**Hand-over after the visit to the farm machinery dealer**

The dealer supplies spraying contractors and wants a battery-powered six-rotor crop-spraying drone to sell under its own name, about 200 a year. Contractors work small fields and terraces that a tractor can't reach. They carry the machine in a pick-up and refill it at the field edge.

What they need:

- **Payload:** 10 litres of spray mix, 10 kg.
- **Flight:** 10 minutes of hover at full load, at about 3.5 kW. The contractors' chargers and generators are set up for 44.4 V packs.
- **Spraying:** a full tank out in no more than 5 minutes, as a flat fan pattern.
- **Filling:** from above through a funnel, with the battery in place. The opening must be at least 40 mm across.
- **Mass:** no more than 20 kg with battery and an empty tank, so that two people can lift it over a tailgate.
- **In the truck:** it stands upright on its own feet on 1,050 x 950 mm of floor, under a cover 700 mm up.
- **In the air:** no more than 2.4 m across, because it takes off from farm tracks.
- **Getting ready:** one person, no tools, gloves on, within 5 minutes of unloading. Changing the battery needs no tools either.
- **Landing:** a level touchdown at 0.5 m/s with a full tank must leave it undamaged.
- **Surroundings:** outdoor work in dust and in its own spray mist, with herbicides and fertiliser. It is rinsed down with a low-pressure hose every evening.

The dealer sells the radio transmitter and the charger separately, so neither is part of this job. Processes and suppliers are ours to choose.

**Design reasoning**

**What ten litres asks of six rotors**

I budget 16.7 kg with battery, so the drone takes off at about 27 kg. Each rotor then hovers at 27 x 9.81 / 6 = 44 N. To climb and steer it needs far more, so I aim for 80 N. The structure is sized for 90 N at one rotor, which adds a gust. For landing, 0.5 x 27 x 0.5² = 3.4 J must go into the gear, and I allow three times the standing load on each leg.

**Ten minutes sets the propeller**

Six 660 mm propellers sweep 2.05 m² and need about 1.9 kW in ideal hover. At 3.5 kW from the battery, that asks for 55% overall. A 12-cell, 16 Ah pack holds 710 Wh, which is 12 minutes to empty, or 10 with a reserve.

Propellers of 560 mm would make a narrower drone, but at the same efficiency they draw 4.1 kW and flatten the pack in just over 10 minutes. I keep 660 mm. With rotors 730 mm from the centre, neighbours are also 730 mm apart. The tips clear each other by 70 mm, and the span is 2,120 mm.

**Arms that fold down at mid span**

A 2.1 m machine has to stand on about 1 m of floor. There are three ways to fold it:

- **Sideways at mid span.** The hinges would stand 352 mm apart, but the outer arm is 378 mm long to the rotor, so each arm runs into the next hinge.
- **Down at the body.** With a hinge 130 mm from the centre, 600 mm of arm hangs down. The arm axis would have to be about 707 mm up, already over the height limit.
- **Down at mid span.** With the hinge at 352 mm, the arm hangs with its end 43 mm off the ground from an axis at 485 mm.

I take the third. The blades pivot too, and fold up along the hanging arm.

**A hinge that thrust shuts**

The pivot lies 21 mm under the tube's axis. Lift therefore swings the arm's tongue up against the roof of a hood on the inner arm. At 90 N the moment is 90 x 0.378 = 34 N m. The hood's end is 59 mm from the pivot, so the roof takes about 580 N and the 6 mm pivot screw about 490 N. With the pivot above the tube and an arm that folds upward, the lock would carry all of that.

The lock only has to hold the arm up on the ground and in bumps. An over-centre latch is quicker, but it has a hook and springs to wear in grit. I use an acetal collar that slides along the tube and screws onto the hood. A 45° cone in the collar lifts the tongue home, and a ball plunger clicks into its rim. Barrel and tongue start as aluminium extrusions and are turned and milled.

**Arm, root and centre plates**

The outer arm is a 30 x 27 mm aluminium tube. At the end of the tongue's spigot it bends under 90 x 0.278 = 25 N m, or 27 MPa. The inner arms are A380 die castings, 1,200 a year. They start 52 x 42 mm at the root and become round for the hinge.

Each root is held between two laser-cut 2 mm plates by four tapped posts. The posts are 0.1 mm shorter than the root, so the plates grip the casting. Woven carbon would be lighter, but aluminium meets the mass limit without it.

**Motor, hub and blades**

A bought stator and magnet ring sit in a turned base and bell and drive the hub directly. Thrust grows with speed squared: 44 N at 3,450 rpm becomes 80 N at 4,650 rpm. Torque rises from 1.4 to about 2.5 N m. The motor is rated at 1.7 and peaks at 2.5, so full thrust leaves no margin and is for seconds only. A thrust stand has to show that 80 N is reached; if not, a stronger motor must go in.

At full speed a 43 g blade should pull outward with 1,300 to 1,400 N, an estimate still to be tested. The blade swings on a steel sleeve clamped between hub plate and strap, so the screw can be tight while a disc spring alone sets the friction. Blades are moulded in glass-filled nylon, in two hands.

Motor and speed controller share an extruded, milled pod that clamps on the tube. One screw through its sole and the tube wall sets the rotor upright.

**Ten litres between the legs**

The tank hangs between splayed 18 mm legs on four clamps, and the battery is strapped on top of it. The filler stands 160 mm ahead of the centre. Its 47 mm mouth clears the canopy by 7 mm, so a funnel with a long, slim spout stands straight.

The tank is rotation moulded in HDPE with 3 mm walls. Blow moulding would need far dearer tooling for 200 a year. Threaded inserts sit in blind pockets with a closed wall behind them, so no screw opens into the liquid. Filler and outlet necks are spin-welded on.

Four nozzles pass 2.4 l/min together at 3 bar. A bought diaphragm pump gives up to 5 l/min and up to 3.5 bar. The two rear arms carry no nozzles.

Legs, skids and braces are sawn tube, joined by one moulded tee used ten times. The canopy is vacuum-formed ASA. Alone it would be only a rain cover, with gaps of 0.5 mm and more round the arms and up to 3.6 mm along the lower plate's edge. Closed-cell foam, glued to arms and plate, fills them. All foam seals are drawn squeezed: they are cut 1 mm larger where they seal, and the leads' holes 0.5 mm narrower. A foam plug round the leads closes each inner arm's bore, which lies open when folded, and silicone seals the two leads that pass the canopy's wall. A membrane vent lets the barometer feel the outside air.

**Leads and hoses through a moving joint**

Hover takes 3,500 / 44.4 = 79 A, and full thrust about 194 A by estimate, or 215 A once the pack sags to 40 V, against a 200 A fuse that has to bear it for seconds. A 250 A anti-spark plug is the only isolator. A heavy-copper board between the plates feeds six arm plugs. Each has a 40 A blade fuse, which bears the 215 / 6 = 36 A of full thrust. At 80 A it opens within 5 s, while the lead's 3.3 mm² of copper warms by about 15 °C. The pack's 200 A fuse alone would let a damaged lead warm by about 18 °C every second. The board is lacquered after soldering, with its sockets and fuse holders masked.

Each arm's leads run inside it in one braided sleeve, and slack slides into the tube when the arm is raised. Nylon sleeves cover the cross bolts, so threads can't chafe the leads. The spray hoses run outside, with a loop at the hinge.

**Building and servicing it**

The landing gear is bolted up first, then the lower plate with its board and posts. The inner arms follow with their foam seals on, then the finished outer arms on their pivot screws. Leads are plugged in and the top plate closes the body. Avionics and canopy come next. The tank slides in from behind with pump and battery on it, and the hoses are laid last.

The canopy lifts off after four screws, and windows in the top plate give finger room over the arm plugs. Those plugs don't pass through the arm, so replacing an arm takes a soldering iron. The arm fuses lie out of the windows' reach, so to change one the top plate has to come off, with its 24 screws.

**Check against the brief**

- **Payload, 10 litres and 10 kg:** the 10 litres fit, with about 3 litres of air above by estimate; lifting the 10 kg is to be shown in flight.
- **10 minutes at 3.5 kW, 44.4 V:** voltage met; power and time to be tested in flight.
- **Tank out in 5 minutes:** 10 / 2.4 = 4.2 minutes, from the rating of the four flat fan nozzles; to be tested with hoses and strainers.
- **Filler of 40 mm, from above through a funnel:** met, 47 mm, but only with a funnel that stays slim for about 130 mm above the mouth, or is offset forward. A short, wide one touches the canopy, so a fitting funnel must come with the drone; none is in the model yet.
- **20 kg:** budget 16.7 kg; a count of the pieces gives about 17.1 kg. To be weighed.
- **1,050 x 950 x 700 mm folded:** met, about 926 x 830 x 610 mm over hubs and antenna.
- **2.4 m in flight:** met, 2.12 m.
- **Ready in 5 minutes, no tools:** no tools needed; the time is to be tested with one person in gloves. Each collar takes about 13 turns, the price of a fine thread.
- **Battery change without tools:** met, one buckle and one plug.
- **Touchdown at 0.5 m/s:** to be tested. The skids should absorb about 6.5 J before they yield. A drop, or a loaded landing on one skid tip, can bend one. If the skids alone take the 3.4 J, each leg sees about seven times its standing load, not the three I allow; legs, tees and sockets have to be worked out for that.
- **Mist and rinsing:** to be tested. Pump and speed controllers are IP67. The motors are open and draw mist through their windings, which need a protective coating not yet specified. Foam and silicone close the canopy's gaps and the inner arms' bores, and the power board is lacquered; how warm the electronics get under the sealed canopy has to be measured.

Other weak spots remain. Nothing warns the pilot of an undone collar. Each hood needs a sealed switch that its collar closes only when fully home, and the motors must not start until all six are closed. That need is missed so far. Still to be worked out are a switch that tells the last part of a turn, at 1.5 mm a turn, its place beside the plunger, and its lead's way into the sealed canopy. An arm fuse can carry 54 A for minutes, and how warm the lead then gets has to be measured. With one rotor alone at full thrust, the centre plates may see about 160 MPa, still to be tested. That is above the alloy's fatigue strength of about 97 MPa, so their life has to be worked out too. An arm should ring near 23 Hz, below the rotor's 57 Hz in hover, so each start passes through it. Idle must be set well away from that 1,380 rpm.

I haven't yet put the collar switches into the model below. They hold up its release.

design.py (build123d, millimetres) builds the pieces and their assembly, and ends with product, the parts list, where each made piece names the folder of its shop programs. Its other words: bodies: what moves as one, the first standing still; joins: how the copies of a body hold; joints: a tree, each at 0 in the pose drawn; stops: copies that meet at the end of a range; cables: drawn only; order: each copy with the way it comes from, and how far; show: about six seconds of the product at work; carries: the load of its use; yearly: how many are made in a year; spec: the ratings, loads, sizes and flows of such a product; drives: what moves each axis; tools: tool points with their payload; balances: it walks, flies, swims or balances. Part 1 of 3:

FILE: design.py
"""Six-rotor 10 litre crop sprayer with arms that fold down at mid span."""

import functools
import math

from build123d import *

# An arm gives about 2.5 at its rotor in hover, and rings at about 23 Hz.
# Transmitter and charger are ground equipment and are left out

# ---- Axes
ARMS = range(6)
SPRAY_ARMS = (0, 1, 2, 3)
MAST_ARM = 1
ARM_Z = 485  # arm axes above the floor
HINGE_R = 352
PIVOT_DROP = 21  # the fold pivot lies under the tube, so thrust shuts the hinge
REACH = 378  # pivot to rotor
FOLD = 90
BLADE_R = 25
BLADE_SWING = 108  # from straight until its neck meets a hub screw
BLADE_L = 305  # 26 inch propellers
BLADE_SPLAY = {0: (-2, 5), 5: (4, 4)}

# ---- Centre body
PLATE_T = 2
LOWER_FLAT, UPPER_FLAT, SCALLOP_FLAT = 124, 119, 96  # centre to the plates' edges
WINDOW_R, WINDOW = 56, (22, 26)  # finger room over the arm plugs
POST_D, POST_R, POST_Y = 7, (82, 110), 15
POST_THREAD, POST_SHORT = 10, 0.1  # short of the stub's height, so that the plates grip the stub
ROOT_W, ROOT_H, ROOT_CORNER_D = 52, 42, 64
STUB_FROM, ROOT_TO, BLEND_TO, STUB_TO = 70, 128, 205, 339
STUB_WALL, STUB_MOUTH, STUB_THROAT, CORE_DRAFT = 2, 27, 23, 1
TUBE_D, TUBE_BORE = 30, 27
LOWER_Z = ARM_Z - ROOT_H / 2 - PLATE_T
UPPER_Z = ARM_Z + ROOT_H / 2
DECK_Z = UPPER_Z + PLATE_T
LEAD_D, LEAD_PITCH, LEAD_Y, SOLDER_HOLE = 8, 26, -8, 5.5  # the battery's 6 AWG leads, each through a gland of its own
LEAD_GLANDS, PUMP_GLAND = [(side * LEAD_PITCH / 2, LEAD_Y) for side in (-1, 1)], (0, -82)
GLAND_D, GLAND_THREAD, GLAND_H, GLAND_NUT = 16, 8, 25, (22, 5)  # M16 x 1.5
PUMP_LEADS = [(2, 1.5, 4), (1.5, -3, 2), (-3, 0, 2)]  # x, y and diameter in their gland: pump supply, pump signal, flow meter
BOARD_FLAT, BOARD_T, BOARD_LIFT = 46, 1.6, 10
BOARD_HOLES = [(42 * math.cos(math.radians(a)), 42 * math.sin(math.radians(a))) for a in (30, 150, 210, 330)]
BOARD_Z = LOWER_Z + PLATE_T + BOARD_LIFT
SOCKET_R, OUTLET_R = 31, 42
ARM_FUSE, FUSE_R = (7, 21, 21), 25.5  # each stands behind its arm's socket
GROMMETS, GROMMET_HOLE = [(0, side * 44) for side in (-1, 1)], 14  # for the leads that rise to the deck

# ---- Canopy, from its rim
CANOPY_Z = 459
CANOPY_FLAT, CANOPY_DRAFT, CANOPY_WALL = 127.5, 5, 1.6
LIP_H, LIP_OUT = 4, 2
EAVE_H, EAVE_SLOPE = 58, 25
CROWN_H, CROWN_R = 87, 340
NOTCH_W, NOTCH_H = ROOT_W + 1, UPPER_Z + 0.5 - CANOPY_Z
AERIAL_H, AERIAL_SIDE, AERIAL_HOLE, AERIAL_STUD = 49, 14, 6.5, 7
LAMP_H = 27
CANOPY_VENT, CANOPY_VENT_D = (150, 0, 36), (5, 13)  # face, along it, height; hole and membrane
ARM_SEAL = 4  # foam round each stub, inside the canopy's wall; all foam seals are drawn squeezed, and cut 1 larger where they seal
BORE_SEAL, BORE_SPREAD, PULSE_UP = (146, 154), 1.5, 2.6  # a foam plug along the stub; it holds the leads apart, so that it closes round each
LEAD_HOLE_D, LEAD_HOLES = 5, ((270, -26, 13), (90, -24, 36))  # face, along it, height: lamp and satellite leads
BLOCK_W, BLOCK_H, BLOCK_R, BLOCK_SCREW = 36, 10, 112, (11, 118)

# ---- Hinge, along the arm from the pivot
BARREL_D, BARREL_FROM, BARREL_FLAT = 35, -52, 16.7
BARREL_BOLTS, FLAT_TO = (-42, -22), -18
BARREL_RINGS, HOOD_RINGS, RING_W = (-49, -43, -37), (22, 28), 3
BOLT_SLEEVE_D, BOLT_SLEEVE_WALL, BOLT_SLEEVE_L = 6, 0.9, 29.2  # keeps the leads off the bolts' threads
EAR_FROM, EAR_TO, EAR_W, EAR_DROP, EAR_CUT = -14, 14, 40, 30, 8
TAB_FROM, TAB_W, TAB_TOP, TAB_FOOT = 5, 18, 31, 20
PLUNGER_Z, PLUNGER_D, PLUNGER_L = 21.25, 4, 5
HOOD_TO, SLOT_FROM, SLOT_R = 59, -10.5, 4.2
THREAD_FROM, THREAD_PITCH, RELIEF_D, RELIEF_W = 37, 1.5, 32.6, 3  # M35 x 1.5, on the hood alone
TONGUE_FROM, TONGUE_TO, TONGUE_W, TONGUE_BORE = -7, 59.5, TUBE_BORE - 0.2, 22
BELL_MOUTH = (24.5, 10)  # across and deep: leads the harness into the tongue
WEDGE_TO, WEDGE_D, LAND_D = 36.5, 38.4, 31  # the collar's cone lifts the tongue into the hood by this 45 degree wedge
SPIGOT_TO, TUBE_PIN, TUBE_PIN_L = 100, 84, 4  # the pin ends flush with the bore
LUG_W, LUG_TOP, LUG_R, HEEL = TONGUE_W - 2, 14, 7, 14
BUSH_D, PIVOT_D, PIVOT_THREAD = 8, 6, 9.5  # ISO 7379 shoulder screw 6 x 40, plain through both ears
BOND = 0.3  # on the diameter, for glue and the scatter of cast and drawn tubes
COLLAR_D, COLLAR_L, COLLAR_LIP, COLLAR_MOUTH, COLLAR_BORE = 46, 47.5, 3, 39, 30.4
COLLAR_RIM_D, COLLAR_RIM = 48, 3
COLLAR_KNURL = (8, 42)  # a coarse diamond knurl for wet gloves, from the rim
COLLAR_PARKED = 110
COLLAR_LOCKED = TONGUE_TO + 0.5 + COLLAR_LIP - COLLAR_L  # its lip stays clear, so that the cone bears
DIMPLES, DIMPLE_D, DIMPLE_DEPTH = 12, 2, 0.4
TIE_STUB, TIE_TUBE, TIE_EYE, TEE_EYE = 296, 242, 7, 12

# ---- Drive pod, from the rotor's axis where it meets the tube's
POD_FROM, POD_TO, POD_W, POD_BOTTOM, POD_TOP, POD_CHAMFER = -61, 31, 52, 14.5, 36, 3
POD_WALL, POD_FLOOR, POD_CORNER = 2, 17.5, 4.5
RING_FROM, RING_D, RING_BORE = -37, 35, 30.1
FINGER_CUTS, FINGER_CUT_W, FINGER_CUT_TOP = (-19, 14), 2.5, 8
CLAMP_SCREWS, CLAMP_Z = (-30, -9, 23), -20
LOCATOR, LOCATOR_HOLE = (-23.5, 1), 4.05  # an M4 screw through the sole and the tube's wall sets the rotor upright
SLIT_Y, SLIT_W, JAW_Y = -4, 1.5, (-10, 11)
SOLE_W, SOLE_TOP, SOLE_Z = 24, -24.5, -29.5
LEAD_IN, LEAD_IN_D = 16, 16  # the leads rise from the tube here
LID_T = 4
CAP_D, CAP_L = TUBE_D - 0.2, 12  # pod and collar pass over it
CAP_HOLLOW = (24, 16)
DRAIN_D, POD_DRAIN = 4, (12, 19.5)  # at the lowest points of the folded arm, in cap and box
POD_BEVELS = [(POD_FROM, side * POD_W / 2) for side in (-1, 1)]
LID_SCREWS = [(x, y) for x in (POD_FROM + POD_CORNER, POD_TO - POD_CORNER) for y in (-POD_W / 2 + POD_CORNER, POD_W / 2 - POD_CORNER)]
PHASE_AT, PHASE_SLOT, PHASE_PITCH, WIRE_D = -20, (18, 7), 5.2, 4.4
MOTOR_Z = POD_TOP + LID_T

# ---- Motor and propeller, from the lid
MOTOR_D, BASE_D, BASE_T = 76, 72, 5
BASE_FOOT_D, BASE_RISE = 50, 3.5  # the base's underside rises off the lid, so that air reaches every vent
VENTS, VENT_R, VENT = 18, 30, (9, 5)
FAN_SLOTS, FAN_R, FAN_SLOT = 12, 27.5, (10, 5)  # the bell's spokes draw that air through the windings
MOTOR_PCD = 40
HUB_SCREWS = [(x, y) for x in (-12, 12) for y in (-5, 5)]  # beside the strap, where a driver reaches them
SHAFT_D, BEARING_D, BEARING_W, INNER_RING_D = 10, 22, 6, 13.8  # 6900
SPACER_D, SPACER_L, LIP_BORE, POST_TOP = 13, 5, 19, 18.5
BEARING_TOP = 2 * BEARING_W + SPACER_L
STATOR_D, STATOR_BORE, STATOR_Z, STATOR_H, SLOTS, POLES = 66, 26, 7.5, 10, 24, 28
YOKE_Z, YOKE_TOP, YOKE_BORE = 5.5, 19.5, 72
BELL_TOP, BELL_EDGE, BELL_FLAT_D, BELL_ROOM = 25, 22, 34, 20.5
PILOT_D, PILOT_H, SHAFT_THREAD = 13, 2.5, 10
HUB_T, HUB_W, HUB_BOSS_D, STRAP_T = 5, 20, 32, 4
EYE_D, EYE_T = 28, 5.5
PIVOT_SLEEVE_D, BLADE_BUSH_D, BLADE_HOLE, SINK_D = 8, 10, 5.1, 11.2  # countersink for ISO 10642 M5
WASHER_D, WASHER_T, PIVOT_SLEEVE_PLAY = 18, 0.5, 0.02
DISC_SPRING, SPRING_GAP = (16, 8.2, 0.4, 0.9), 0.6  # DIN 2093 C 16: outside, bore, thickness, free height; 100 to 165 N over the stack's scatter
PIVOT_SLEEVE_L = EYE_T + 2 * WASHER_T + SPRING_GAP
BLADE_Z = BELL_TOP + HUB_T + WASHER_T + EYE_T / 2
STRAP_Z = BELL_TOP + HUB_T + PIVOT_SLEEVE_L
BLADE_EDGE = 0.8
# station, trailing edge, leading edge, pitch angle, thickness, and at the root the thickness of the edges
BLADE_ROWS = [(6, -12, 12, 0, 5.2, 4.6), (17, -12.5, 12.5, 1, 5.2, 4), (30, -15.5, 13.5, 10, 5.2, 2.2), (45, -20, 16, 19, 4.8, 1), (65, -25, 18, 22, 4.3), (90, -27, 19, 21, 4.1),
              (120, -26, 18, 18, 3.8), (155, -24, 17, 14, 3.5), (190, -22, 15, 12, 3.1), (225, -19, 13, 10, 2.7), (255, -16, 11, 9, 2.3), (280, -13, 9, 8, 2), (296, -11, 7, 7, 1.8), (BLADE_L, -8, 3, 7, 1.5)]

# ---- Landing gear
LEG_D, LEG_WALL, LEG_SPLAY, LEG_Y = 18, 1.5, 20, 50
SKID_X, SKID_L, SLEEVE_D, SLEEVE_L = 260, 470, 32, 130
SKID_Z, SLEEVE_WALL = SLEEVE_D / 2, (SLEEVE_D - LEG_D + 0.5) / 2  # the foam is stretched on
TEE_D, TEE_RUN, TEE_BRANCH, TEE_BOLT, TEE_BOSS, TEE_SEAT = 24, 36, 31, 21, 12.5, 12
LEG_BORE, END_PLAY = LEG_D + 0.1, 0.5  # the bolts place the tubes; sawn ends stay clear of their seats
BRACE_UP, TANK_UP = 105, 255  # along the leg from the skid
LEG_SPAN = (LOWER_Z - SKID_Z) / math.cos(math.radians(LEG_SPLAY))
LEG_TOP_X = SKID_X - LEG_SPAN * math.sin(math.radians(LEG_SPLAY))
BRACE_X = SKID_X - BRACE_UP * math.sin(math.radians(LEG_SPLAY))
BRACE_Z = SKID_Z + BRACE_UP * math.cos(math.radians(LEG_SPLAY))
SOCKET_W, SOCKET_L, SOCKET_SEAT, SOCKET_BOLT, SOCKET_FLANGE = 24, 46, 16, 33, (-22, 12, 8)
SOCKET_SCREWS = [(x, y) for x in (-16, 5) for y in (-7, 7)]
SOCKET_THREAD, SOCKET_CORE = 7, 8.5  # the outer screws' blind holes
CLAMP_L, CLAMP_D, CLAMP_FOOT, CLAMP_BOLT, MOUNT_HOLE, JAW, PINCH = 24, 23, 19, 20, 6.6, 6.5, 4

# ---- Tank: outlines of the flats, which a radius rounds all over
TANK_R, TANK_WALL = 9, 3
TANK_BOTTOM, TANK_WAIST, TANK_TOP, SHOULDER_TOP = 140, 230, 316, 336
SLOPE, SLOPE_Y, SLOPE_Z = 50, -176, 200  # the lower rear face, which carries the pump
SUMP_Y, FLOOR_RISE = -40, 18  # ahead of the sump the floor rises, so that it drains in nose-down flight
DECK_STEP = 14  # the battery's deck stands above the rear corners
NECK_Y, RISER_D, RISER_TOP, RISER_HOLE = 160, 66, 365, 52  # the mouth lies ahead of the canopy, so that a funnel stands in it
NECK_D, NECK_PITCH, NECK_BORE, NECK_L, WELD_FLANGE = 60, 6, 47, 20, 3  # DIN 61; spin-welded on, as the mould has no slides for a thread
NECK_TOP = RISER_TOP + WELD_FLANGE + NECK_L
OUTLET_AT, OUTLET_HOLE, OUTLET_D, OUTLET_BORE, OUTLET_L = (-10, -88), 24, 32, 20, 8  # M32 x 2
GASKET_T, GASKET_SET = 2, 1.6  # free and squeezed
# Inserts are melted into blind moulded pockets: the wall is closed behind each, so that no screw opens into the liquid. Thread, outside, depth, flange.
MOUNT_INSERT, SMALL_INSERT, INSERT_FLANGE = (6, 12, 12, 16), (4, 8, 12, 9), 1
TRAY_INSERTS = [(x, y) for x in (-25, 25) for y in (-106, 122)]  # for a battery tray, which is not fitted
PUMP_SCREWS = [(x, y) for x in (-29, 29) for y in (10, 46)]
PUMP_FOOT_T, PUMP_HOLE = 4, 5.5  # 1.5 of room round each M4 screw takes up the scatter of the tank's shrinkage
PUMP_WASHER, PUMP_WASHER_T = (4.3, 9), 0.8  # ISO 7089 M4, bore and outside: it spans the wide hole
PUMP_AXIS, PUMP_PORT, PUMP_MOUTH = 31, (72, 36), 32
STRAP_X, STRAP_W, WEB_T = 107, 30, 1.5
PAD, PAD_Y = (102, 40, 3), (-75, 45)
BATTERY, BATTERY_Y = (152, 190, 62), -5
HOSE_Z = 118
PUSH_IN, COLLET = 8, 0.97  # a hose's depth in its socket; the collet's teeth are drawn as a tight bore
LEAD_TIES_UP, ARM_TEE_UP, MAIN_TEE_X = (215, 340), 375, 66

# ---- Nozzle rods and mast: each is bonded in after its foot is screwed home, with the fan across the flight path and the compass forward
ROD_D, ROD_WALL, ROD_L, MAST_L = 10, 2, 140, 76
FOOT_D, FOOT_L, FOOT_FLANGE = 14, 28, (18, 3)
FOOT_SEAT, STUD_D, STUD_PITCH, STUD_L, STUD_RELIEF = 8, 8, 1.25, 11, 2  # M8
MAST_R, MAST_CLAMP_L, MAST_SEAT = 282, 27, 27
ROD_AT, ROD_SIDE, NOZZLE_OFFSET, NOZZLE_PIN, NOZZLE_BOSS = 2, 4, 9, 8, 7.5

MIN = (Align.CENTER, Align.CENTER, Align.MIN)
MAX = (Align.CENTER, Align.CENTER, Align.MAX)


def tan(degrees):
    return math.tan(math.radians(degrees))


def polar(r, degrees):
    return r * math.cos(math.radians(degrees)), r * math.sin(math.radians(degrees))


def circle_of(d, count, start=45):
    return [polar(d / 2, start + 360 * k / count) for k in range(count)]


def outline(*points, plane=Plane.XY):
    """A face through corners, in order."""
    return plane * Face(Wire.make_polygon([(*p, 0) for p in points]))


def both_sides(half):
    """An outline that is symmetric about its second axis, from its right half."""
    return [*half, *[(-a, b) for a, b in reversed(half)]]


def about_z(*points):
    """A section (radius, z) to revolve about z."""
    return outline(*points, plane=Plane.XZ)


def rod(d, start, way, length):
    """A cylinder from a point along a direction: a pin to add, or a hole to take away."""
    return Solid.make_cylinder(d / 2, length, Plane(start, z_dir=way))


def drilled(d, start, way, depth):
    """A blind hole that ends in the drill's point."""
    point = Plane(Vector(start) + Vector(way).normalized() * depth, z_dir=way)
    return rod(d, start, way, depth).fuse(Solid.make_cone(d / 2, 0, d / 2 / tan(59), point))


def tapped(d, core, start, way, thread, depth):
    """A blind tapped hole: the thread at its major diameter, and the core drill below it."""
    return rod(d, start, way, thread).fuse(drilled(core, start, way, depth))


def brick(x0, x1, y0, y1, z0, z1):
    return Solid.make_box(x1 - x0, y1 - y0, z1 - z0, Plane((x0, y0, z0)))


# ================================================================ Centre body

POST_L = ROOT_H - POST_SHORT
POSTS = [(r, y) for r in POST_R for y in (-POST_Y, POST_Y)]
POST_HOLES = [tuple((Rot(0, 0, 60 * k) * Pos(r, y)).position)[:2] for k in ARMS for r, y in POSTS]
SOCKET_HOLES = [(side * (LEG_TOP_X + x), leg + side * y) for side in (1, -1) for leg in (-side * LEG_Y, side * LEG_Y) for x, y in SOCKET_SCREWS]
BLOCK_HOLES = [(side * x, -side * BLOCK_SCREW[1]) for side in (1, -1) for x in (-BLOCK_SCREW[0], BLOCK_SCREW[0])]


def make_lower_plate():
    with BuildPart() as plate:
        with BuildSketch() as blank:
            RegularPolygon(LOWER_FLAT, 12, major_radius=False, rotation=15)
            fillet(blank.vertices(), 10)
            with Locations(*POST_HOLES, *SOCKET_HOLES):
                Circle(4.5 / 2, mode=Mode.SUBTRACT)
            with Locations(*BOARD_HOLES, *BLOCK_HOLES):
                Circle(3.4 / 2, mode=Mode.SUBTRACT)
            with Locations(*LEAD_GLANDS, PUMP_GLAND):
                Circle(GLAND_D / 2 + 0.15, mode=Mode.SUBTRACT)
        extrude(amount=PLATE_T)
    return plate.part


def make_upper_plate():
    with BuildPart() as plate:
        with BuildSketch() as blank:
            tip = [(UPPER_FLAT - 14, -ROOT_W / 2), (UPPER_FLAT, -ROOT_W / 2 + 3), (UPPER_FLAT, ROOT_W / 2 - 3), (UPPER_FLAT - 14, ROOT_W / 2), polar(SCALLOP_FLAT, 24), polar(SCALLOP_FLAT, 36)]
            add(outline(*[tuple((Rot(0, 0, 60 * k) * Pos(*p)).position)[:2] for k in ARMS for p in tip]))
            fillet(blank.vertices(), 4)
            with PolarLocations(WINDOW_R, 6):
                RectangleRounded(*WINDOW, 5, mode=Mode.SUBTRACT)
            with Locations(*GROMMETS):
                Circle(GROMMET_HOLE / 2, mode=Mode.SUBTRACT)
            with Locations(*POST_HOLES):
                Circle(4.5 / 2, mode=Mode.SUBTRACT)
        extrude(amount=PLATE_T)
    return plate.part


def make_root_post():
    with BuildPart() as post:
        Cylinder(POST_D / 2, POST_L, align=MIN)
        chamfer(post.edges().filter_by(GeomType.CIRCLE), 0.3)
        for z, way in ((0, 1), (POST_L, -1)):
            add(tapped(4, 3.3, (0, 0, z), (0, 0, way), POST_THREAD, POST_THREAD + 3), mode=Mode.SUBTRACT)
    return post.part


def square_to_round(stations):
    """Four flats that die away in a cone. A station is x, half width, half height, radius over the corners."""
    sections = []
    for x, w, h, _ in stations:
        sections.append(outline(*both_sides([(w - h * tan(1.5), -h), (w, 0), (w - h * tan(1.5), h)]), plane=Plane.YZ.offset(x)))
    with BuildPart() as body:
        loft(sections, ruled=True)
        revolve(outline((stations[0][0], 0), *[(x, r) for x, _, _, r in stations], (stations[-1][0], 0)), Axis.X, mode=Mode.INTERSECT)
    return body.part


@functools.cache
def stub_casting():
    """The stub's outside, and the two cores that meet where it has become round."""
    w, h, r, tube = ROOT_W / 2, ROOT_H / 2, ROOT_CORNER_D / 2, TUBE_D / 2
    outside = square_to_round([(STUB_FROM, w, h, r), (ROOT_TO, w, h, r), (BLEND_TO, tube + 1, tube + 0.5, tube), (STUB_TO, tube + 1, tube + 0.5, tube)])
    taper = (ROOT_TO - STUB_FROM) * tan(CORE_DRAFT)
    mouth, throat = [v - STUB_WALL + taper / 2 for v in (w, h, r)], STUB_THROAT / 2
    root_core = square_to_round([(STUB_FROM, *mouth), (ROOT_TO, *[v - taper for v in mouth]), (BLEND_TO, throat + 1, throat + 0.5, throat)])
    tip_core = Solid.make_cone(throat, STUB_MOUTH / 2, STUB_TO - BLEND_TO, Plane.YZ.offset(BLEND_TO))
    return outside, root_core, tip_core


def make_stub():
    outside, *cores = stub_casting()
    with BuildPart() as stub:
        add(outside)
        add(cores, mode=Mode.SUBTRACT)
        with Locations(*POSTS):
            Cylinder(POST_D / 2 + 0.05, ROOT_H, mode=Mode.SUBTRACT)
        for x in BARREL_BOLTS:
            add(rod(BOLT_SLEEVE_D + 0.1, (HINGE_R + x, -TUBE_D, 0), (0, 1, 0), 2 * TUBE_D), mode=Mode.SUBTRACT)
    return stub.part


def make_bolt_sleeve():
    return tube_of(BOLT_SLEEVE_D, BOLT_SLEEVE_WALL, BOLT_SLEEVE_L)


def canopy_face(angle, along, height):
    """A place on a side face of the canopy; z points out of the face."""
    return Rot(0, 0, angle) * Pos(CANOPY_FLAT - height * tan(CANOPY_DRAFT), along, height) * Rot(0, 90 - CANOPY_DRAFT, 0)


AERIALS = [canopy_face(210, AERIAL_SIDE, AERIAL_H), canopy_face(330, -AERIAL_SIDE, AERIAL_H)]
CANOPY_LEADS = [canopy_face(*place) for place in LEAD_HOLES]
VENT_PLACE = canopy_face(*CANOPY_VENT)


def canopy_body(inset=0.0, skirt=0.0):
    """Twelve drafted sides on a lip, a faceted eave and a round crown; inset gives the inside."""
    side = lambda z: CANOPY_FLAT - z * tan(CANOPY_DRAFT) - inset / math.cos(math.radians(CANOPY_DRAFT))
    eave = EAVE_H - inset * tan((90 - CANOPY_DRAFT - EAVE_SLOPE) / 2)
    drop = inset * tan(20)
    rings = [(side(-skirt) + LIP_OUT, -skirt), (side(LIP_H - drop) + LIP_OUT, LIP_H - drop), (side(LIP_H + LIP_OUT - drop), LIP_H + LIP_OUT - drop),
             (side(eave), eave), (side(eave) - (CROWN_H + 2 - eave) / tan(EAVE_SLOPE), CROWN_H + 2)]
    with BuildPart() as body:
        for flat, z in rings:
            with BuildSketch(Plane.XY.offset(z)):
                RegularPolygon(flat, 12, major_radius=False, rotation=15)
        loft(ruled=True)
        with Locations((0, 0, CROWN_H - CROWN_R)):
            Sphere(CROWN_R - inset, mode=Mode.INTERSECT)
    return body.part


def make_canopy():
    outside, inside = canopy_body(), canopy_body(CANOPY_WALL, 1)
    with BuildPart() as canopy:
        add(outside)
        add(inside, mode=Mode.SUBTRACT)
        with PolarLocations(CANOPY_FLAT, 6):
            Box(30, NOTCH_W, NOTCH_H, align=MIN, mode=Mode.SUBTRACT)
        for places, d in ((AERIALS, AERIAL_HOLE), (CANOPY_LEADS, LEAD_HOLE_D), ([VENT_PLACE], CANOPY_VENT_D[0])):
            with Locations(*places):
                Cylinder(d / 2, 8, mode=Mode.SUBTRACT)
    return canopy.part


def block_reach(z):
    """From the centre to the inside of the canopy, z above the lower plate."""
    return CANOPY_FLAT - (LOWER_Z + PLATE_T + z - CANOPY_Z) * tan(CANOPY_DRAFT) - CANOPY_WALL / math.cos(math.radians(CANOPY_DRAFT))


def make_canopy_block():
    with BuildPart() as block:
        extrude(outline((BLOCK_R, 0), (block_reach(0), 0), (block_reach(BLOCK_H), BLOCK_H), (BLOCK_R, BLOCK_H), plane=Plane.XZ), BLOCK_W / 2, both=True)
        with Locations((BLOCK_SCREW[1], -BLOCK_SCREW[0]), (BLOCK_SCREW[1], BLOCK_SCREW[0])):
            Cylinder(4 / 2, BLOCK_H, align=MIN, mode=Mode.SUBTRACT)
    return block.part


def make_plate_seal():
    """Fills the gap between the lower plate's edge and the canopy."""
    inside = canopy_body(CANOPY_WALL, 1)
    with BuildPart() as seal:
        add(Pos(0, 0, CANOPY_Z - LOWER_Z) * inside)
        Box(4 * LOWER_FLAT, 4 * LOWER_FLAT, PLATE_T, align=MIN, mode=Mode.INTERSECT)
        with BuildSketch() as blank:
            RegularPolygon(LOWER_FLAT, 12, major_radius=False, rotation=15)
            fillet(blank.vertices(), 10)
        extrude(amount=PLATE_T, mode=Mode.SUBTRACT)
    return seal.part


def make_arm_seal():
    """Lies over a stub's top and flanks, against the inside of the canopy."""
    outside, *_ = stub_casting()
    low, top, back = -ROOT_H / 2, ROOT_H / 2 + ARM_SEAL, UPPER_FLAT + 0.3
    with BuildPart() as seal:
        extrude(outline((back, low), (block_reach(0), low), (block_reach(top - low), top), (back, top), plane=Plane.XZ), ROOT_W / 2 + ARM_SEAL, both=True)
        add(outside, mode=Mode.SUBTRACT)
    return seal.part


def make_bore_seal():
    """Closes a stub's bore round the arm's three leads."""
    _, root_core, _ = stub_casting()
    start, end = BORE_SEAL
    with BuildPart() as seal:
        add(root_core)
        with Locations(((start + end) / 2, 0, 0)):
            Box(end - start, 2 * ROOT_W, 2 * ROOT_W, mode=Mode.INTERSECT)
        for y, z, d in ((-WIRE_D / 2, 0, WIRE_D), (WIRE_D / 2, 0, WIRE_D), (0, PULSE_UP, 2)):
            add(rod(d, (start, y * BORE_SPREAD, 2 + z * BORE_SPREAD), (1, 0, 0), end - start), mode=Mode.SUBTRACT)
    return seal.part


def make_power_board():
    with BuildPart() as board:
        with BuildSketch():
            RegularPolygon(BOARD_FLAT, 6, major_radius=False, rotation=30)
            with Locations(*BOARD_HOLES):
                Circle(3.2 / 2, mode=Mode.SUBTRACT)
            with Locations(*LEAD_GLANDS):  # battery leads
                Circle(SOLDER_HOLE / 2, mode=Mode.SUBTRACT)
            with PolarLocations(FUSE_R, 6), GridLocations(0, 14, 1, 2):  # fuse holders' pins
                Circle(2.7 / 2, mode=Mode.SUBTRACT)
            with PolarLocations(SOCKET_R, 6), GridLocations(0, 7.2, 1, 2):  # XT60 pins
                Circle(2.7 / 2, mode=Mode.SUBTRACT)
            with GridLocations(5, 2 * OUTLET_R, 2, 2):  # XT30 pins
                Circle(1.8 / 2, mode=Mode.SUBTRACT)
        extrude(amount=BOARD_T)
    return board.part


# ================================================================ Hinge and outer arm

def barrel_section():
    """The extrusion: a ring with the ears' block under it and the tab on top."""
    with BuildSketch() as section:
        Circle(BARREL_D / 2 + 1)
        Rectangle(EAR_W, EAR_DROP, align=(Align.CENTER, Align.MAX))
        with Locations((0, TAB_TOP / 2)):
            RectangleRounded(TAB_W, TAB_TOP, 3)
        Circle(TUBE_BORE / 2 - 1, mode=Mode.SUBTRACT)
    return section.sketch


def barrel_turning():
    """What the lathe leaves, as (x, radius): the sleeve's end, the hood's end and the bores."""
    r, far, seat, socket = BARREL_D / 2, EAR_DROP + 7, STUB_TO - HINGE_R, (TUBE_D + BOND) / 2
    sleeve = [(BARREL_FROM, r - 0.8), (BARREL_FROM + 0.8, r), (EAR_FROM, r), (EAR_FROM, far - EAR_CUT), (EAR_FROM + EAR_CUT, far)]
    hood = [(EAR_TO - EAR_CUT, far), (EAR_TO, far - EAR_CUT), (EAR_TO, r), (HOOD_TO - 1.2, r), (HOOD_TO, r - 1.2)]
    bore = [(HOOD_TO, TUBE_BORE / 2), (seat, TUBE_BORE / 2), (seat, socket), (BARREL_FROM + 0.5, socket), (BARREL_FROM, socket + 0.5)]
    return sleeve, hood, bore


def groove(x, width, d):
    """The section of a turned groove that starts at x and leaves diameter d."""
    return outline((x, d / 2), (x + width, d / 2), (x + width, BARREL_D), (x, BARREL_D))


def make_hinge_barrel():
    section = barrel_section()
    with BuildPart() as barrel:
        extrude(Plane.YZ.offset(BARREL_FROM) * section, HOOD_TO - BARREL_FROM)
        revolve(outline(*sum(barrel_turning(), [])), Axis.X, mode=Mode.INTERSECT)
        for x in BARREL_RINGS + HOOD_RINGS:
            revolve(groove(x, RING_W, BARREL_D - 1), Axis.X, mode=Mode.SUBTRACT)
        revolve(groove(THREAD_FROM - RELIEF_W, RELIEF_W, RELIEF_D), Axis.X, mode=Mode.SUBTRACT)
        with BuildSketch(Plane.XZ):  # behind the tab
            with Locations((TAB_FROM, TAB_FOOT)):
                RectangleRounded(30, 20, SLOT_R, align=(Align.MAX, Align.MIN))
        extrude(amount=TAB_W, both=True, mode=Mode.SUBTRACT)
        with BuildSketch():  # the slot that the tongue swings through
            with Locations((SLOT_FROM, 0)):
                RectangleRounded(100, TUBE_BORE, SLOT_R, align=(Align.MIN, Align.CENTER))
        extrude(amount=-EAR_DROP, mode=Mode.SUBTRACT)
        add(brick(EAR_FROM, 0, -TUBE_BORE / 2, TUBE_BORE / 2, -EAR_DROP, -BARREL_D / 2), mode=Mode.SUBTRACT)  # the heel stops on this face
        with BuildSketch():  # flats for the bolts
            with Locations(*[((BARREL_FROM + FLAT_TO) / 2, side * (BARREL_FLAT + 4)) for side in (-1, 1)]):
                SlotCenterToCenter(FLAT_TO - BARREL_FROM, 8)
        extrude(amount=BARREL_D / 2, both=True, mode=Mode.SUBTRACT)
        for x, z, d in ((0, -PIVOT_DROP, PIVOT_D + 0.05), *[(x, 0, 4.1) for x in BARREL_BOLTS]):
            add(rod(d, (x, -EAR_W, z), (0, 1, 0), 2 * EAR_W), mode=Mode.SUBTRACT)
        add(drilled(PLUNGER_D, (EAR_TO, 0, PLUNGER_Z), (-1, 0, 0), PLUNGER_L + 1), mode=Mode.SUBTRACT)
    return barrel.part


def tongue_section(stock=0.0):
    """Round on top like the hood, with the narrower lug under it; the extrusion has stock on its flanks."""
    with BuildSketch() as section:
        Circle(TONGUE_W / 2)
        Rectangle(TONGUE_W + 2 * stock, LUG_TOP, align=(Align.CENTER, Align.MAX))
        Rectangle(LUG_W + 2 * stock, PIVOT_DROP + HEEL, align=(Align.CENTER, Align.MAX))
        Circle(TONGUE_BORE / 2, mode=Mode.SUBTRACT)
    return section.sketch


def tongue_turning():
    """What the lathe leaves, as (x, radius): lug, wedge, a land that clears the collar's thread, and spigot."""
    wedge, land, far, spigot = WEDGE_D / 2, LAND_D / 2, PIVOT_DROP + HEEL + 3, (TUBE_BORE - BOND) / 2
    cone = lambda r: (WEDGE_TO + COLLAR_MOUTH / 2 - r, r)
    return [(TONGUE_FROM, far), (EAR_TO, far), (EAR_TO, wedge), cone(wedge), cone(land), (TONGUE_TO - 0.3, land), (TONGUE_TO, land - 0.3), (TONGUE_TO, spigot), (SPIGOT_TO - 1, spigot), (SPIGOT_TO, spigot - 1)]


def tongue_profile():
    """Seen from the side: the tail slants so that it clears the hood, and the heel stops the fold."""
    heel = PIVOT_DROP - BARREL_D / 2
    with BuildSketch() as profile:
        Polygon((TONGUE_FROM, -2), (TONGUE_FROM, -PIVOT_DROP), (-heel, -PIVOT_DROP), (-heel, -PIVOT_DROP - HEEL), (heel, -PIVOT_DROP - HEEL),
                (EAR_TO, -PIVOT_DROP), (SPIGOT_TO, -PIVOT_DROP), (SPIGOT_TO, TUBE_BORE / 2), (0, TUBE_BORE / 2), align=None)
        with Locations((0, -PIVOT_DROP)):
            Circle(LUG_R)
        fillet(profile.vertices().filter_by(lambda v: abs(v.X + heel) < 0.01 and -PIVOT_DROP - HEEL + 1 < v.Y), 3.2)
    return profile.sketch


def make_hinge_tongue():
    section, profile = tongue_section(), tongue_profile()
    with BuildPart() as tongue:
        extrude(Plane.YZ.offset(TONGUE_FROM) * section, SPIGOT_TO - TONGUE_FROM)
        revolve(outline((TONGUE_FROM, 0), *tongue_turning(), (SPIGOT_TO, 0)), Axis.X, mode=Mode.INTERSECT)
        add(Solid.make_cone(BELL_MOUTH[0] / 2, TONGUE_BORE / 2, BELL_MOUTH[1], Plane.YZ.offset(TONGUE_FROM)), mode=Mode.SUBTRACT)
        extrude(Plane.XZ * profile, TONGUE_W, both=True, mode=Mode.INTERSECT)
        add(rod(BUSH_D, (0, -TONGUE_W, -PIVOT_DROP), (0, 1, 0), 2 * TONGUE_W), mode=Mode.SUBTRACT)
        add(rod(3, (TUBE_PIN, 0, 0), (0, 1, 0), TONGUE_W), mode=Mode.SUBTRACT)
    return tongue.part


def collar_outline():
    """Outside and inside as (radius, z), from the rim that faces the hinge."""
    r, mouth, thread, lip = COLLAR_D / 2, COLLAR_MOUTH / 2, BARREL_D / 2, COLLAR_L - COLLAR_LIP
    rim, cone = COLLAR_RIM_D / 2, WEDGE_TO - COLLAR_LOCKED
    outside = [(rim - 0.3, 0), (rim, 0.3), (rim, COLLAR_RIM), (r, COLLAR_RIM + 2), (r, COLLAR_L - 4), (r - 4, COLLAR_L)]
    inside = [(mouth, 0), (mouth, cone), (thread, cone + mouth - thread), (thread, lip - RELIEF_W), (thread + 0.3, lip - RELIEF_W), (thread + 0.3, lip), (COLLAR_BORE / 2, lip), (COLLAR_BORE / 2, COLLAR_L)]
    return outside, inside


def make_lock_collar():
    outside, inside = collar_outline()
    with BuildPart() as collar:
        revolve(about_z(*outside, *reversed(inside)), Axis.Z)
        for x, y in circle_of(2 * PLUNGER_Z, DIMPLES, 0):  # the plunger clicks into these
            add(drilled(DIMPLE_D, (x, y, 0), (0, 0, 1), DIMPLE_DEPTH), mode=Mode.SUBTRACT)
    return collar.part


def make_outer_tube():
    with BuildPart() as tube:
        with BuildSketch(Plane.YZ.offset(TONGUE_TO)):
            Circle(TUBE_D / 2)
            Circle(TUBE_BORE / 2, mode=Mode.SUBTRACT)
        extrude(amount=REACH + POD_TO - TONGUE_TO)
        add(rod(3, (TUBE_PIN, 0, 0), (0, 1, 0), TUBE_D), mode=Mode.SUBTRACT)
        add(rod(LOCATOR_HOLE, (REACH + LOCATOR[0], LOCATOR[1], 0), (0, 0, -1), TUBE_D), mode=Mode.SUBTRACT)
        add(rod(LEAD_IN_D, (REACH + LEAD_IN, 0, 0), (0, 0, 1), TUBE_D), mode=Mode.SUBTRACT)
    return tube.part


# ================================================================ Drive pod

def pod_section(bore=RING_BORE):
    """The extrusion: the controller's box on a ring, whose jaws end in a sole."""
    with BuildSketch() as section:
        with Locations((0, POD_BOTTOM)):
            RectangleRounded(POD_W, POD_TOP - POD_BOTTOM, 0.5, align=(Align.CENTER, Align.MIN))
        Circle(RING_D / 2)
        add(outline((-12, 10), (12, 10), (12, POD_BOTTOM), (-12, POD_BOTTOM)))
        add(outline((JAW_Y[0], -12), (JAW_Y[0], SOLE_TOP), (JAW_Y[1], SOLE_TOP), (JAW_Y[1], -12)))
        with Locations((0, SOLE_Z)):
            RectangleRounded(SOLE_W, SOLE_TOP - SOLE_Z, 1, align=(Align.CENTER, Align.MIN))
        Circle(bore / 2, mode=Mode.SUBTRACT)
    return section.sketch


def pod_pocket():
    with BuildSketch() as pocket:
        with Locations(((POD_FROM + POD_TO) / 2, 0)):
            Rectangle(POD_TO - POD_FROM - 2 * POD_WALL, POD_W - 2 * POD_WALL)
        with Locations(*LID_SCREWS):
            Rectangle(8, 8, mode=Mode.SUBTRACT)
        fillet(pocket.vertices(), 3.2)
    return pocket.sketch


def make_pod():
    section, pocket = pod_section(), pod_pocket()
    with BuildPart() as pod:
        extrude(Plane.YZ.offset(POD_FROM) * section, POD_TO - POD_FROM)
        add(brick(POD_FROM, RING_FROM, -POD_W, POD_W, SOLE_Z, POD_BOTTOM), mode=Mode.SUBTRACT)
        with Locations(*POD_BEVELS):
            Box(POD_CHAMFER * math.sqrt(2), POD_CHAMFER * math.sqrt(2), POD_TOP, rotation=(0, 0, 45), align=MIN, mode=Mode.SUBTRACT)
        add(brick(RING_FROM, POD_TO, SLIT_Y - SLIT_W / 2, SLIT_Y + SLIT_W / 2, SOLE_Z, 0), mode=Mode.SUBTRACT)
        for x in FINGER_CUTS:
            add(brick(x, x + FINGER_CUT_W, -POD_W, POD_W, SOLE_Z, FINGER_CUT_TOP), mode=Mode.SUBTRACT)
        extrude(Plane.XY.offset(POD_FLOOR) * pocket, POD_TOP - POD_FLOOR, mode=Mode.SUBTRACT)
        add(rod(LEAD_IN_D, (LEAD_IN, 0, 0), (0, 0, 1), POD_TOP), mode=Mode.SUBTRACT)
        for x, y in LID_SCREWS:
            add(rod(3.4, (x, y, POD_BOTTOM), (0, 0, 1), POD_TOP), mode=Mode.SUBTRACT)
        for x in CLAMP_SCREWS:
            add(rod(3.4, (x, SLIT_Y, CLAMP_Z), (0, -1, 0), 10), mode=Mode.SUBTRACT)
            add(rod(3, (x, SLIT_Y, CLAMP_Z), (0, 1, 0), JAW_Y[1] - SLIT_Y), mode=Mode.SUBTRACT)
        add(rod(STUD_D, (ROD_AT, ROD_SIDE, SOLE_Z), (0, 0, 1), -SOLE_Z), mode=Mode.SUBTRACT)
        add(rod(4, (*LOCATOR, SOLE_Z), (0, 0, 1), -SOLE_Z), mode=Mode.SUBTRACT)
        add(rod(DRAIN_D, (POD_TO, *POD_DRAIN), (-1, 0, 0), POD_WALL), mode=Mode.SUBTRACT)
    return pod.part


def make_pod_lid():
    with BuildPart() as lid:
        with BuildSketch():
            with Locations(((POD_FROM + POD_TO) / 2, 0)):
                RectangleRounded(POD_TO - POD_FROM, POD_W, 1)
            with Locations(*POD_BEVELS):
                RegularPolygon(POD_CHAMFER, 4, mode=Mode.SUBTRACT)
            Circle(LIP_BORE / 2, mode=Mode.SUBTRACT)
            with Locations((PHASE_AT, 0)):
                SlotOverall(*PHASE_SLOT, rotation=90, mode=Mode.SUBTRACT)
            with Locations(*circle_of(MOTOR_PCD, 4)):
                Circle(4.5 / 2, mode=Mode.SUBTRACT)
            with Locations(*LID_SCREWS):
                Circle(3 / 2, mode=Mode.SUBTRACT)
        extrude(amount=LID_T)
    return lid.part


def cap_outline():
    plug, r = (TUBE_BORE - BOND) / 2, CAP_D / 2
    return [(plug - 0.5, -6), (plug, -5.5), (plug, 0), (r, 0), (r, CAP_L - 3), (r - 3, CAP_L)]


def make_end_cap():
    profile = cap_outline()
    with BuildPart() as cap:
        revolve(about_z((0, profile[0][1]), *profile, (0, profile[-1][1])), Axis.Z)
        add(rod(CAP_HOLLOW[0], (0, 0, profile[0][1]), (0, 0, 1), CAP_HOLLOW[1]), mode=Mode.SUBTRACT)
        Cylinder(DRAIN_D / 2, CAP_L, align=MIN, mode=Mode.SUBTRACT)
    return cap.part


# ================================================================ Motor and propeller

def base_outline():
    seat, bore, r = STATOR_BORE / 2 - 0.02, BEARING_D / 2 - 0.005, BASE_D / 2  # the bore is M7 for two 6900 bearings
    outside = [(BASE_FOOT_D / 2, 0), (r, BASE_RISE), (r, BASE_T), (14.5, BASE_T), (14.5, STATOR_Z), (seat, STATOR_Z), (seat, POST_TOP - 0.5), (seat - 0.5, POST_TOP)]
    inside = [(bore + 0.3, 0), (bore, 0.3), (bore, BEARING_TOP), (LIP_BORE / 2, BEARING_TOP), (LIP_BORE / 2, POST_TOP)]
    return outside, inside


def base_vents():
    with BuildSketch() as vents:
        with PolarLocations(VENT_R, VENTS):
            SlotOverall(*VENT)
        with Locations((PHASE_AT, 0)):
            SlotOverall(*PHASE_SLOT, rotation=90)
    return vents.sketch


def make_motor_base():
    (outside, inside), vents = base_outline(), base_vents()
    with BuildPart() as base:
        revolve(about_z(*outside, *reversed(inside)), Axis.Z)
        extrude(vents, BASE_T, mode=Mode.SUBTRACT)
        with Locations(*circle_of(MOTOR_PCD, 4)):
            Cylinder(4 / 2, BASE_T, align=MIN, mode=Mode.SUBTRACT)
    return base.part


def bell_outline():
    """The top from the bore outward, and the underside from the bore outward."""
    r, spigot, bore = MOTOR_D / 2, YOKE_BORE / 2 - 0.02, SHAFT_D / 2
    top = [(bore, BELL_TOP), (BELL_FLAT_D / 2, BELL_TOP), (r - 0.5, BELL_EDGE), (r, BELL_EDGE - 0.5), (r, YOKE_TOP)]
    under = [(bore, BEARING_TOP), (6.75, BEARING_TOP), (6.75, YOKE_TOP), (15, YOKE_TOP), (15, BELL_ROOM), (33.5, BELL_ROOM), (33.5, YOKE_TOP - 2), (spigot, YOKE_TOP - 2), (spigot, YOKE_TOP)]
    return top, under


def fan_slots():
    with BuildSketch() as slots:
        with PolarLocations(FAN_R, FAN_SLOTS):
            SlotOverall(*FAN_SLOT)
    return slots.sketch


def make_motor_bell():
    (top, under), slots = bell_outline(), fan_slots()
    with BuildPart() as bell:
        revolve(about_z(*top, *reversed(under)), Axis.Z)
        extrude(slots, BELL_TOP, mode=Mode.SUBTRACT)
        with Locations(*HUB_SCREWS):
            Cylinder(3 / 2, BELL_TOP, align=MIN, mode=Mode.SUBTRACT)
    return bell.part


def shaft_outline():
    """From the lower end: bearing seats, the press seat for the bell, and the head that centres the hub."""
    r, press, head = SHAFT_D / 2 + 0.003, SHAFT_D / 2 + 0.015, PILOT_D / 2 - 0.02
    return [(r - 0.3, 0.3), (r, 0.6), (r, BEARING_TOP), (press, BEARING_TOP), (press, BELL_TOP), (head, BELL_TOP), (head, BELL_TOP + PILOT_H - 0.5), (head - 0.5, BELL_TOP + PILOT_H)]


def make_motor_shaft():
    profile = shaft_outline()
    with BuildPart() as shaft:
        revolve(about_z((0, profile[0][1]), *profile, (0, profile[-1][1])), Axis.Z)
        add(tapped(6, 5, (0, 0, profile[0][1]), (0, 0, 1), SHAFT_THREAD, SHAFT_THREAD + 3), mode=Mode.SUBTRACT)
    return shaft.part


def make_bearing_spacer():
    with BuildPart() as spacer:
        Cylinder(SPACER_D / 2, SPACER_L, align=MIN)
        Cylinder(SHAFT_D / 2 + 0.1, SPACER_L, align=MIN, mode=Mode.SUBTRACT)
    return spacer.part


def make_hub_plate():
    with BuildPart() as hub:
        with BuildSketch() as blank:
            SlotCenterToCenter(2 * BLADE_R, HUB_W, rotation=90)
            Circle(HUB_BOSS_D / 2)
            fillet(blank.vertices().filter_by(lambda v: 1 < abs(v.Y) < HUB_BOSS_D / 2), 5)
            Circle(PILOT_D / 2, mode=Mode.SUBTRACT)
            with Locations(*HUB_SCREWS):
                Circle(3.4 / 2, mode=Mode.SUBTRACT)
        extrude(amount=HUB_T)
        with Locations(*[Pos(0, y, 0) * Rot(180, 0, 0) for y in (-BLADE_R, BLADE_R)]):
            CounterSinkHole(BLADE_HOLE / 2, SINK_D / 2, counter_sink_angle=90)
    return hub.part


def make_pivot_sleeve():
    with BuildPart() as sleeve:
        Cylinder(PIVOT_SLEEVE_D / 2 - PIVOT_SLEEVE_PLAY, PIVOT_SLEEVE_L, align=MIN)
        Cylinder(BLADE_HOLE / 2, PIVOT_SLEEVE_L, align=MIN, mode=Mode.SUBTRACT)
    return sleeve.part


def make_hub_strap():
    with BuildPart() as strap:
        with BuildSketch():
            SlotCenterToCenter(2 * BLADE_R, HUB_W - 2, rotation=90)
            SlotOverall(2 * BLADE_R - 16, 5, rotation=90, mode=Mode.SUBTRACT)
            with Locations((0, -BLADE_R), (0, BLADE_R)):
                Circle(BLADE_HOLE / 2, mode=Mode.SUBTRACT)
        extrude(amount=STRAP_T)
    return strap.part


def aerofoil(x, trailing, leading, pitch, thickness, edge=BLADE_EDGE):
    """A section of the blade, blunt at both edges, on a chord line that rises to the leading edge."""
    at = lambda f, z: Vector(x, y := leading + f * (trailing - leading), y * tan(pitch) + z)
    swell = ((0, 0), (0.06, 0.5), (0.18, 0.88), (0.35, 1), (0.55, 0.88), (0.8, 0.48), (1, 0))
    camber = 0.5 + 0.3 * min(pitch / 7, 1)
    back = [at(f, edge / 2 + s * camber * (thickness - edge)) for f, s in swell]
    face = [at(f, -edge / 2 - s * (1 - camber) * (thickness - edge)) for f, s in swell]
    spline = lambda points: Edge.make_spline(points, parameters=[f ** 0.7 for f, _ in swell])
    return Face(Wire([spline(back), Edge.make_line(back[-1], face[-1]), spline(face), Edge.make_line(face[0], back[0])]))


@functools.cache
def make_left_blade():
    """Turns anticlockwise seen from above."""
    sections = [aerofoil(*row) for row in BLADE_ROWS]
    with BuildPart() as blade:
        loft(sections)
        Cylinder(EYE_D / 2, EYE_T)
        Cylinder(BLADE_BUSH_D / 2 + 0.05, EYE_T, mode=Mode.SUBTRACT)
    return blade.part


def make_right_blade():
    left = make_left_blade()
    with BuildPart() as blade:
        mirror(left, Plane.XZ)
    return blade.part


# ================================================================ Landing gear

def tube_of(d, wall, length, cross_holes=(), hole=3.1):
    """A sawn tube along z from 0, drilled across at each height along the way given with it."""
    with BuildPart() as tube:
        Cylinder(d / 2, length, align=MIN)
        Cylinder(d / 2 - wall, length, align=MIN, mode=Mode.SUBTRACT)
        for z, way in cross_holes:
            add(rod(hole, Vector(0, 0, z) - Vector(way) * d, way, 2 * d), mode=Mode.SUBTRACT)
    return tube.part


ALONG_X, ALONG_Y = (1, 0, 0), (0, 1, 0)
LEG_L = round(LEG_SPAN - SOCKET_SEAT - TEE_SEAT, 1)
RAIL_L, CROSS_L = 2 * (LEG_Y - TEE_SEAT), round(2 * (BRACE_X - TEE_SEAT), 1)
END_BOLT = TEE_BOLT - TEE_SEAT
TUBE_HOLES = {
    "leg": [(END_BOLT, ALONG_X), (BRACE_UP - TEE_SEAT, ALONG_X), (LEG_SPAN - SOCKET_BOLT - TEE_SEAT, ALONG_Y)],
    "skid": [(SKID_L / 2 - LEG_Y, ALONG_X), (SKID_L / 2 + LEG_Y, ALONG_X)],
    "rail": [(END_BOLT, ALONG_X), (RAIL_L - END_BOLT, ALONG_X), (RAIL_L / 2, (math.sin(math.radians(LEG_SPLAY)), -math.cos(math.radians(LEG_SPLAY)), 0))],
    "rod": [(ROD_L - NOZZLE_PIN, ALONG_Y)],
    "cross": [(END_BOLT, ALONG_X), (CROSS_L - END_BOLT, ALONG_X)],
}


def make_leg():
    return tube_of(LEG_D, LEG_WALL, LEG_L, TUBE_HOLES["leg"])


def make_skid():
    return tube_of(LEG_D, LEG_WALL, SKID_L, TUBE_HOLES["skid"])


def make_brace_rail():
    return tube_of(LEG_D, LEG_WALL, RAIL_L, TUBE_HOLES["rail"])


def make_cross_bar():
    return tube_of(LEG_D, LEG_WALL, CROSS_L, TUBE_HOLES["cross"])


def make_skid_sleeve():
    return tube_of(SLEEVE_D, SLEEVE_WALL, SLEEVE_L)


def tee_moulding():
    """The tee's outside, with its run along x and its branch along y, and three drafted cores that leave stock to drill."""
    with BuildPart() as tee:
        add(rod(TEE_D, (-TEE_RUN / 2, 0, 0), ALONG_X, TEE_RUN))
        add(rod(TEE_D - 1, (0, 0, 0), (0, 1, 0), TEE_BRANCH))
        with Locations((0, 0), (0, TEE_BOLT)):
            Cone(5.5, 4.5, TEE_BOSS, align=MIN)
            Cone(4.5, 5.5, TEE_BOSS, align=MAX)
    core = lambda d, mouth, way, depth: Solid.make_cone(d / 2, d / 2 - depth * tan(CORE_DRAFT), depth, Plane(mouth, z_dir=way))
    run = [core(LEG_D - 0.3, (side * TEE_RUN / 2, 0, 0), (-side, 0, 0), TEE_RUN / 2) for side in (1, -1)]
    branch = core(LEG_D - 0.3, (0, TEE_BRANCH, 0), (0, -1, 0), TEE_BRANCH - TEE_SEAT).fuse(core(LEG_D - 4, (0, TEE_SEAT, 0), (0, -1, 0), TEE_SEAT))
    return tee.part, [*run, branch]


def make_tee():
    outside, cores = tee_moulding()
    with BuildPart() as tee:
        add(outside)
        add(rod(LEG_BORE, (-TEE_RUN / 2, 0, 0), ALONG_X, TEE_RUN), mode=Mode.SUBTRACT)
        add(drilled(LEG_BORE, (0, TEE_BRANCH, 0), (0, -1, 0), TEE_BRANCH - TEE_SEAT + END_PLAY), mode=Mode.SUBTRACT)
        add(cores[-1], mode=Mode.SUBTRACT)
        with Locations((0, 0), (0, TEE_BOLT)):
            Cylinder(3.2 / 2, 2 * TEE_BOSS, mode=Mode.SUBTRACT)
    return tee.part


LEG_DOWN = Vector(math.sin(math.radians(LEG_SPLAY)), 0, -math.cos(math.radians(LEG_SPLAY)))


def socket_section():
    """The extrusion: a flange under the plate, and a boss that leans with the leg."""
    inner, outer, flange = SOCKET_FLANGE
    on_boss = lambda down, out: (down * LEG_DOWN.X - out * LEG_DOWN.Z, down * LEG_DOWN.Z + out * LEG_DOWN.X)
    half = LEG_D / 2 + 2
    with BuildSketch() as section:
        add(outline((inner, 0), (inner, -flange), on_boss(14, -half), on_boss(SOCKET_L, -half), on_boss(SOCKET_L, half), on_boss(8, half), (outer, 0)))
        fillet(section.vertices(), 1)
    return section.sketch


def make_leg_socket():
    section = socket_section()
    with BuildPart() as socket:
        extrude(Plane.XZ * section, SOCKET_W / 2, both=True)
        add(drilled(LEG_BORE, LEG_DOWN * SOCKET_L, -LEG_DOWN, SOCKET_L - SOCKET_SEAT + END_PLAY), mode=Mode.SUBTRACT)
        add(rod(3.1, LEG_DOWN * SOCKET_BOLT - Vector(0, SOCKET_W, 0), (0, 1, 0), 2 * SOCKET_W), mode=Mode.SUBTRACT)
        for x, y in SOCKET_SCREWS:
            add(tapped(4, 3.3, (x, y, 0), (0, 0, -1), SOCKET_THREAD, SOCKET_CORE) if x > 0 else rod(4, (x, y, 0), (0, 0, -1), 14), mode=Mode.SUBTRACT)
    return socket.part


def clamp_ring(bore, outside, body):
    """A clamp's extrusion: a ring on its body, with the block for two jaws toward -x."""
    with BuildSketch() as section:
        Circle(outside / 2)
        add(body)
        RectangleRounded(outside / 2 + 2 * PINCH, 2 * JAW, 1, align=(Align.MAX, Align.CENTER))
        Circle(bore / 2, mode=Mode.SUBTRACT)
    return section.sketch


def clamp_of(section, outside, length):
    with BuildPart() as clamp:
        extrude(section, length / 2, both=True)
        Box(outside, SLIT_W, length, align=(Align.MAX, Align.CENTER, Align.CENTER), mode=Mode.SUBTRACT)
        add(rod(3.4, (-outside / 2 - PINCH, 0, 0), (0, 1, 0), JAW), mode=Mode.SUBTRACT)
        add(rod(3, (-outside / 2 - PINCH, 0, 0), (0, -1, 0), JAW), mode=Mode.SUBTRACT)
    return clamp.part


def tank_clamp_section():
    return clamp_ring(LEG_D + 0.15, CLAMP_D, outline((-2, -8), (-2, -CLAMP_FOOT), (CLAMP_BOLT + 8, -CLAMP_FOOT), (CLAMP_BOLT + 8, 4 - CLAMP_FOOT), (11, 4 - CLAMP_FOOT), (8, -6)))

def make_tank_clamp():
    blank = clamp_of(tank_clamp_section(), CLAMP_D, CLAMP_L)
    with BuildPart() as clamp:
        add(blank)
        add(rod(MOUNT_HOLE, (CLAMP_BOLT, -CLAMP_FOOT, 0), (0, 1, 0), 5), mode=Mode.SUBTRACT)
    return clamp.part


def mast_clamp_section():
    return clamp_ring(TUBE_D + 0.15, BARREL_D, outline((10, -10), (MAST_SEAT, -8), (MAST_SEAT, 8), (10, 10)))


def make_mast_clamp():
    blank = clamp_of(mast_clamp_section(), BARREL_D, MAST_CLAMP_L)
    with BuildPart() as clamp:
        add(blank)
        add(rod(STUD_D, (MAST_SEAT, 0, 0), (-1, 0, 0), MAST_SEAT), mode=Mode.SUBTRACT)
    return clamp.part


def foot_outline():
    stud, (flange, thick) = STUD_D / 2, FOOT_FLANGE
    return [(stud - 0.8, -STUD_L), (stud, -STUD_L + 0.8), (stud, -STUD_RELIEF), (stud - 0.9, -STUD_RELIEF), (stud - 0.9, 0), (flange / 2, 0), (flange / 2, thick),
            (FOOT_D / 2, thick + 2), (FOOT_D / 2, FOOT_L - 6), (ROD_D / 2 + 1, FOOT_L)]


def make_rod_foot():
    with BuildPart() as foot:
        revolve(about_z((0, -STUD_L), *foot_outline(), (0, FOOT_L)), Axis.Z)
        add(drilled(ROD_D + 0.1, (0, 0, FOOT_L), (0, 0, -1), FOOT_L - FOOT_SEAT), mode=Mode.SUBTRACT)
    return foot.part


def make_nozzle_rod():
    return tube_of(ROD_D, ROD_WALL, ROD_L, TUBE_HOLES["rod"])


def make_mast():
    return tube_of(ROD_D, ROD_WALL, MAST_L)


# ================================================================ Tank

PUMP_SEAT = Pos(0, SLOPE_Y, SLOPE_Z) * Rot(-SLOPE, 0, 0) * Pos(0, 0, -TANK_R - INSERT_FLANGE) * Rot(0, 180, 0)  # y runs down the slope, z out of it


def leg_place(side, y, up):
    """On a leg's axis: z runs up the leg and x points outward."""
    return Rot(0, 0, 0 if side > 0 else 180) * Pos(SKID_X, side * y, SKID_Z) * Rot(0, -LEG_SPLAY, 0) * Pos(0, 0, up)


LEGS = [(side, y) for side in (1, -1) for y in (-LEG_Y, LEG_Y)]
TANK_CLAMPS = [leg_place(side, y, TANK_UP) * Rot(0, 0, -90) * Rot(0, 180 if side * y > 0 else 0, 0) for side, y in LEGS]  # feet outward, 140 apart
MOUNTS = [place * Pos(CLAMP_BOLT, -CLAMP_FOOT - INSERT_FLANGE) * Rot(-90, 0, 0) for place in TANK_CLAMPS]  # z points out of the wall
INSERTS = [*[PUMP_SEAT * Pos(x, y, -INSERT_FLANGE) for x, y in PUMP_SCREWS], *[Pos(x, 0, SHOULDER_TOP) for x in (-STRAP_X, STRAP_X)], *[Pos(x, y, TANK_TOP) for x, y in TRAY_INSERTS]]


@functools.cache
def tank_flats():
    """The middle, the deck and the right wing, before rounding. The tank is widest at the waist, where the mould parts; 10 litres leave air above."""
    top, bottom, shoulder = TANK_TOP - TANK_R, TANK_BOTTOM + TANK_R, SHOULDER_TOP - TANK_R
    flank = lambda z: SKID_X - (z - SKID_Z) * tan(LEG_SPLAY) - (CLAMP_FOOT + INSERT_FLANGE + TANK_R) / math.cos(math.radians(LEG_SPLAY))
    foot_y = SLOPE_Y + (SLOPE_Z - bottom) / tan(SLOPE)
    rear = [(84, -142, top - DECK_STEP), (101, -160, 279), (96, -179, TANK_WAIST), (92, SLOPE_Y, SLOPE_Z), (76, foot_y, bottom)]
    floor = lambda y: bottom + (y - SUMP_Y) * tan(FLOOR_RISE)
    front = [(84, 166, top - DECK_STEP), (98, 170, 279), (96, 194, TANK_WAIST), (92, 172, floor(172)), (76, SUMP_Y, bottom)]
    waist = [(105, y, TANK_WAIST) for y in (-150, 150)]
    middle = ConvexPolyhedron([(side * x, y, z) for side in (-1, 1) for x, y, z in rear + front + waist])
    plateau = [(66, -121, top), (87, -75, top), (87, 75, top), (60, NECK_Y, top), (74, -151, top - 26), (96, -100, top - 26), (96, 100, top - 26), (78, 165, top - 26)]
    deck = ConvexPolyhedron([(side * x, y, z) for side in (-1, 1) for x, y, z in plateau])
    corners = [(97, 36, shoulder), (flank(shoulder), 30, shoulder), (flank(280), 80, 280), (flank(TANK_WAIST), 86, TANK_WAIST), (132, 74, 178), (84, 100, bottom + 4),
               (84, 140, 284), (92, 152, 262), (98, 158, TANK_WAIST), (90, 148, 190), (60, 60, 290)]
    wing = ConvexPolyhedron([(x, end * y, max(z, floor(end * y) + 4)) for end in (-1, 1) for x, y, z in corners])
    return middle, deck, wing


def insert_room(insert, grow):
    """What an insert takes of the tank, grown by the wall that forms behind it."""
    _, d, depth, _ = insert
    with BuildPart() as room:
        with Locations((0, 0, INSERT_FLANGE)):
            Cylinder(d / 2 + grow, depth + grow + INSERT_FLANGE, align=MAX)
        if grow:
            fillet(room.edges().sort_by(Axis.Z)[0], grow)
    return room.part
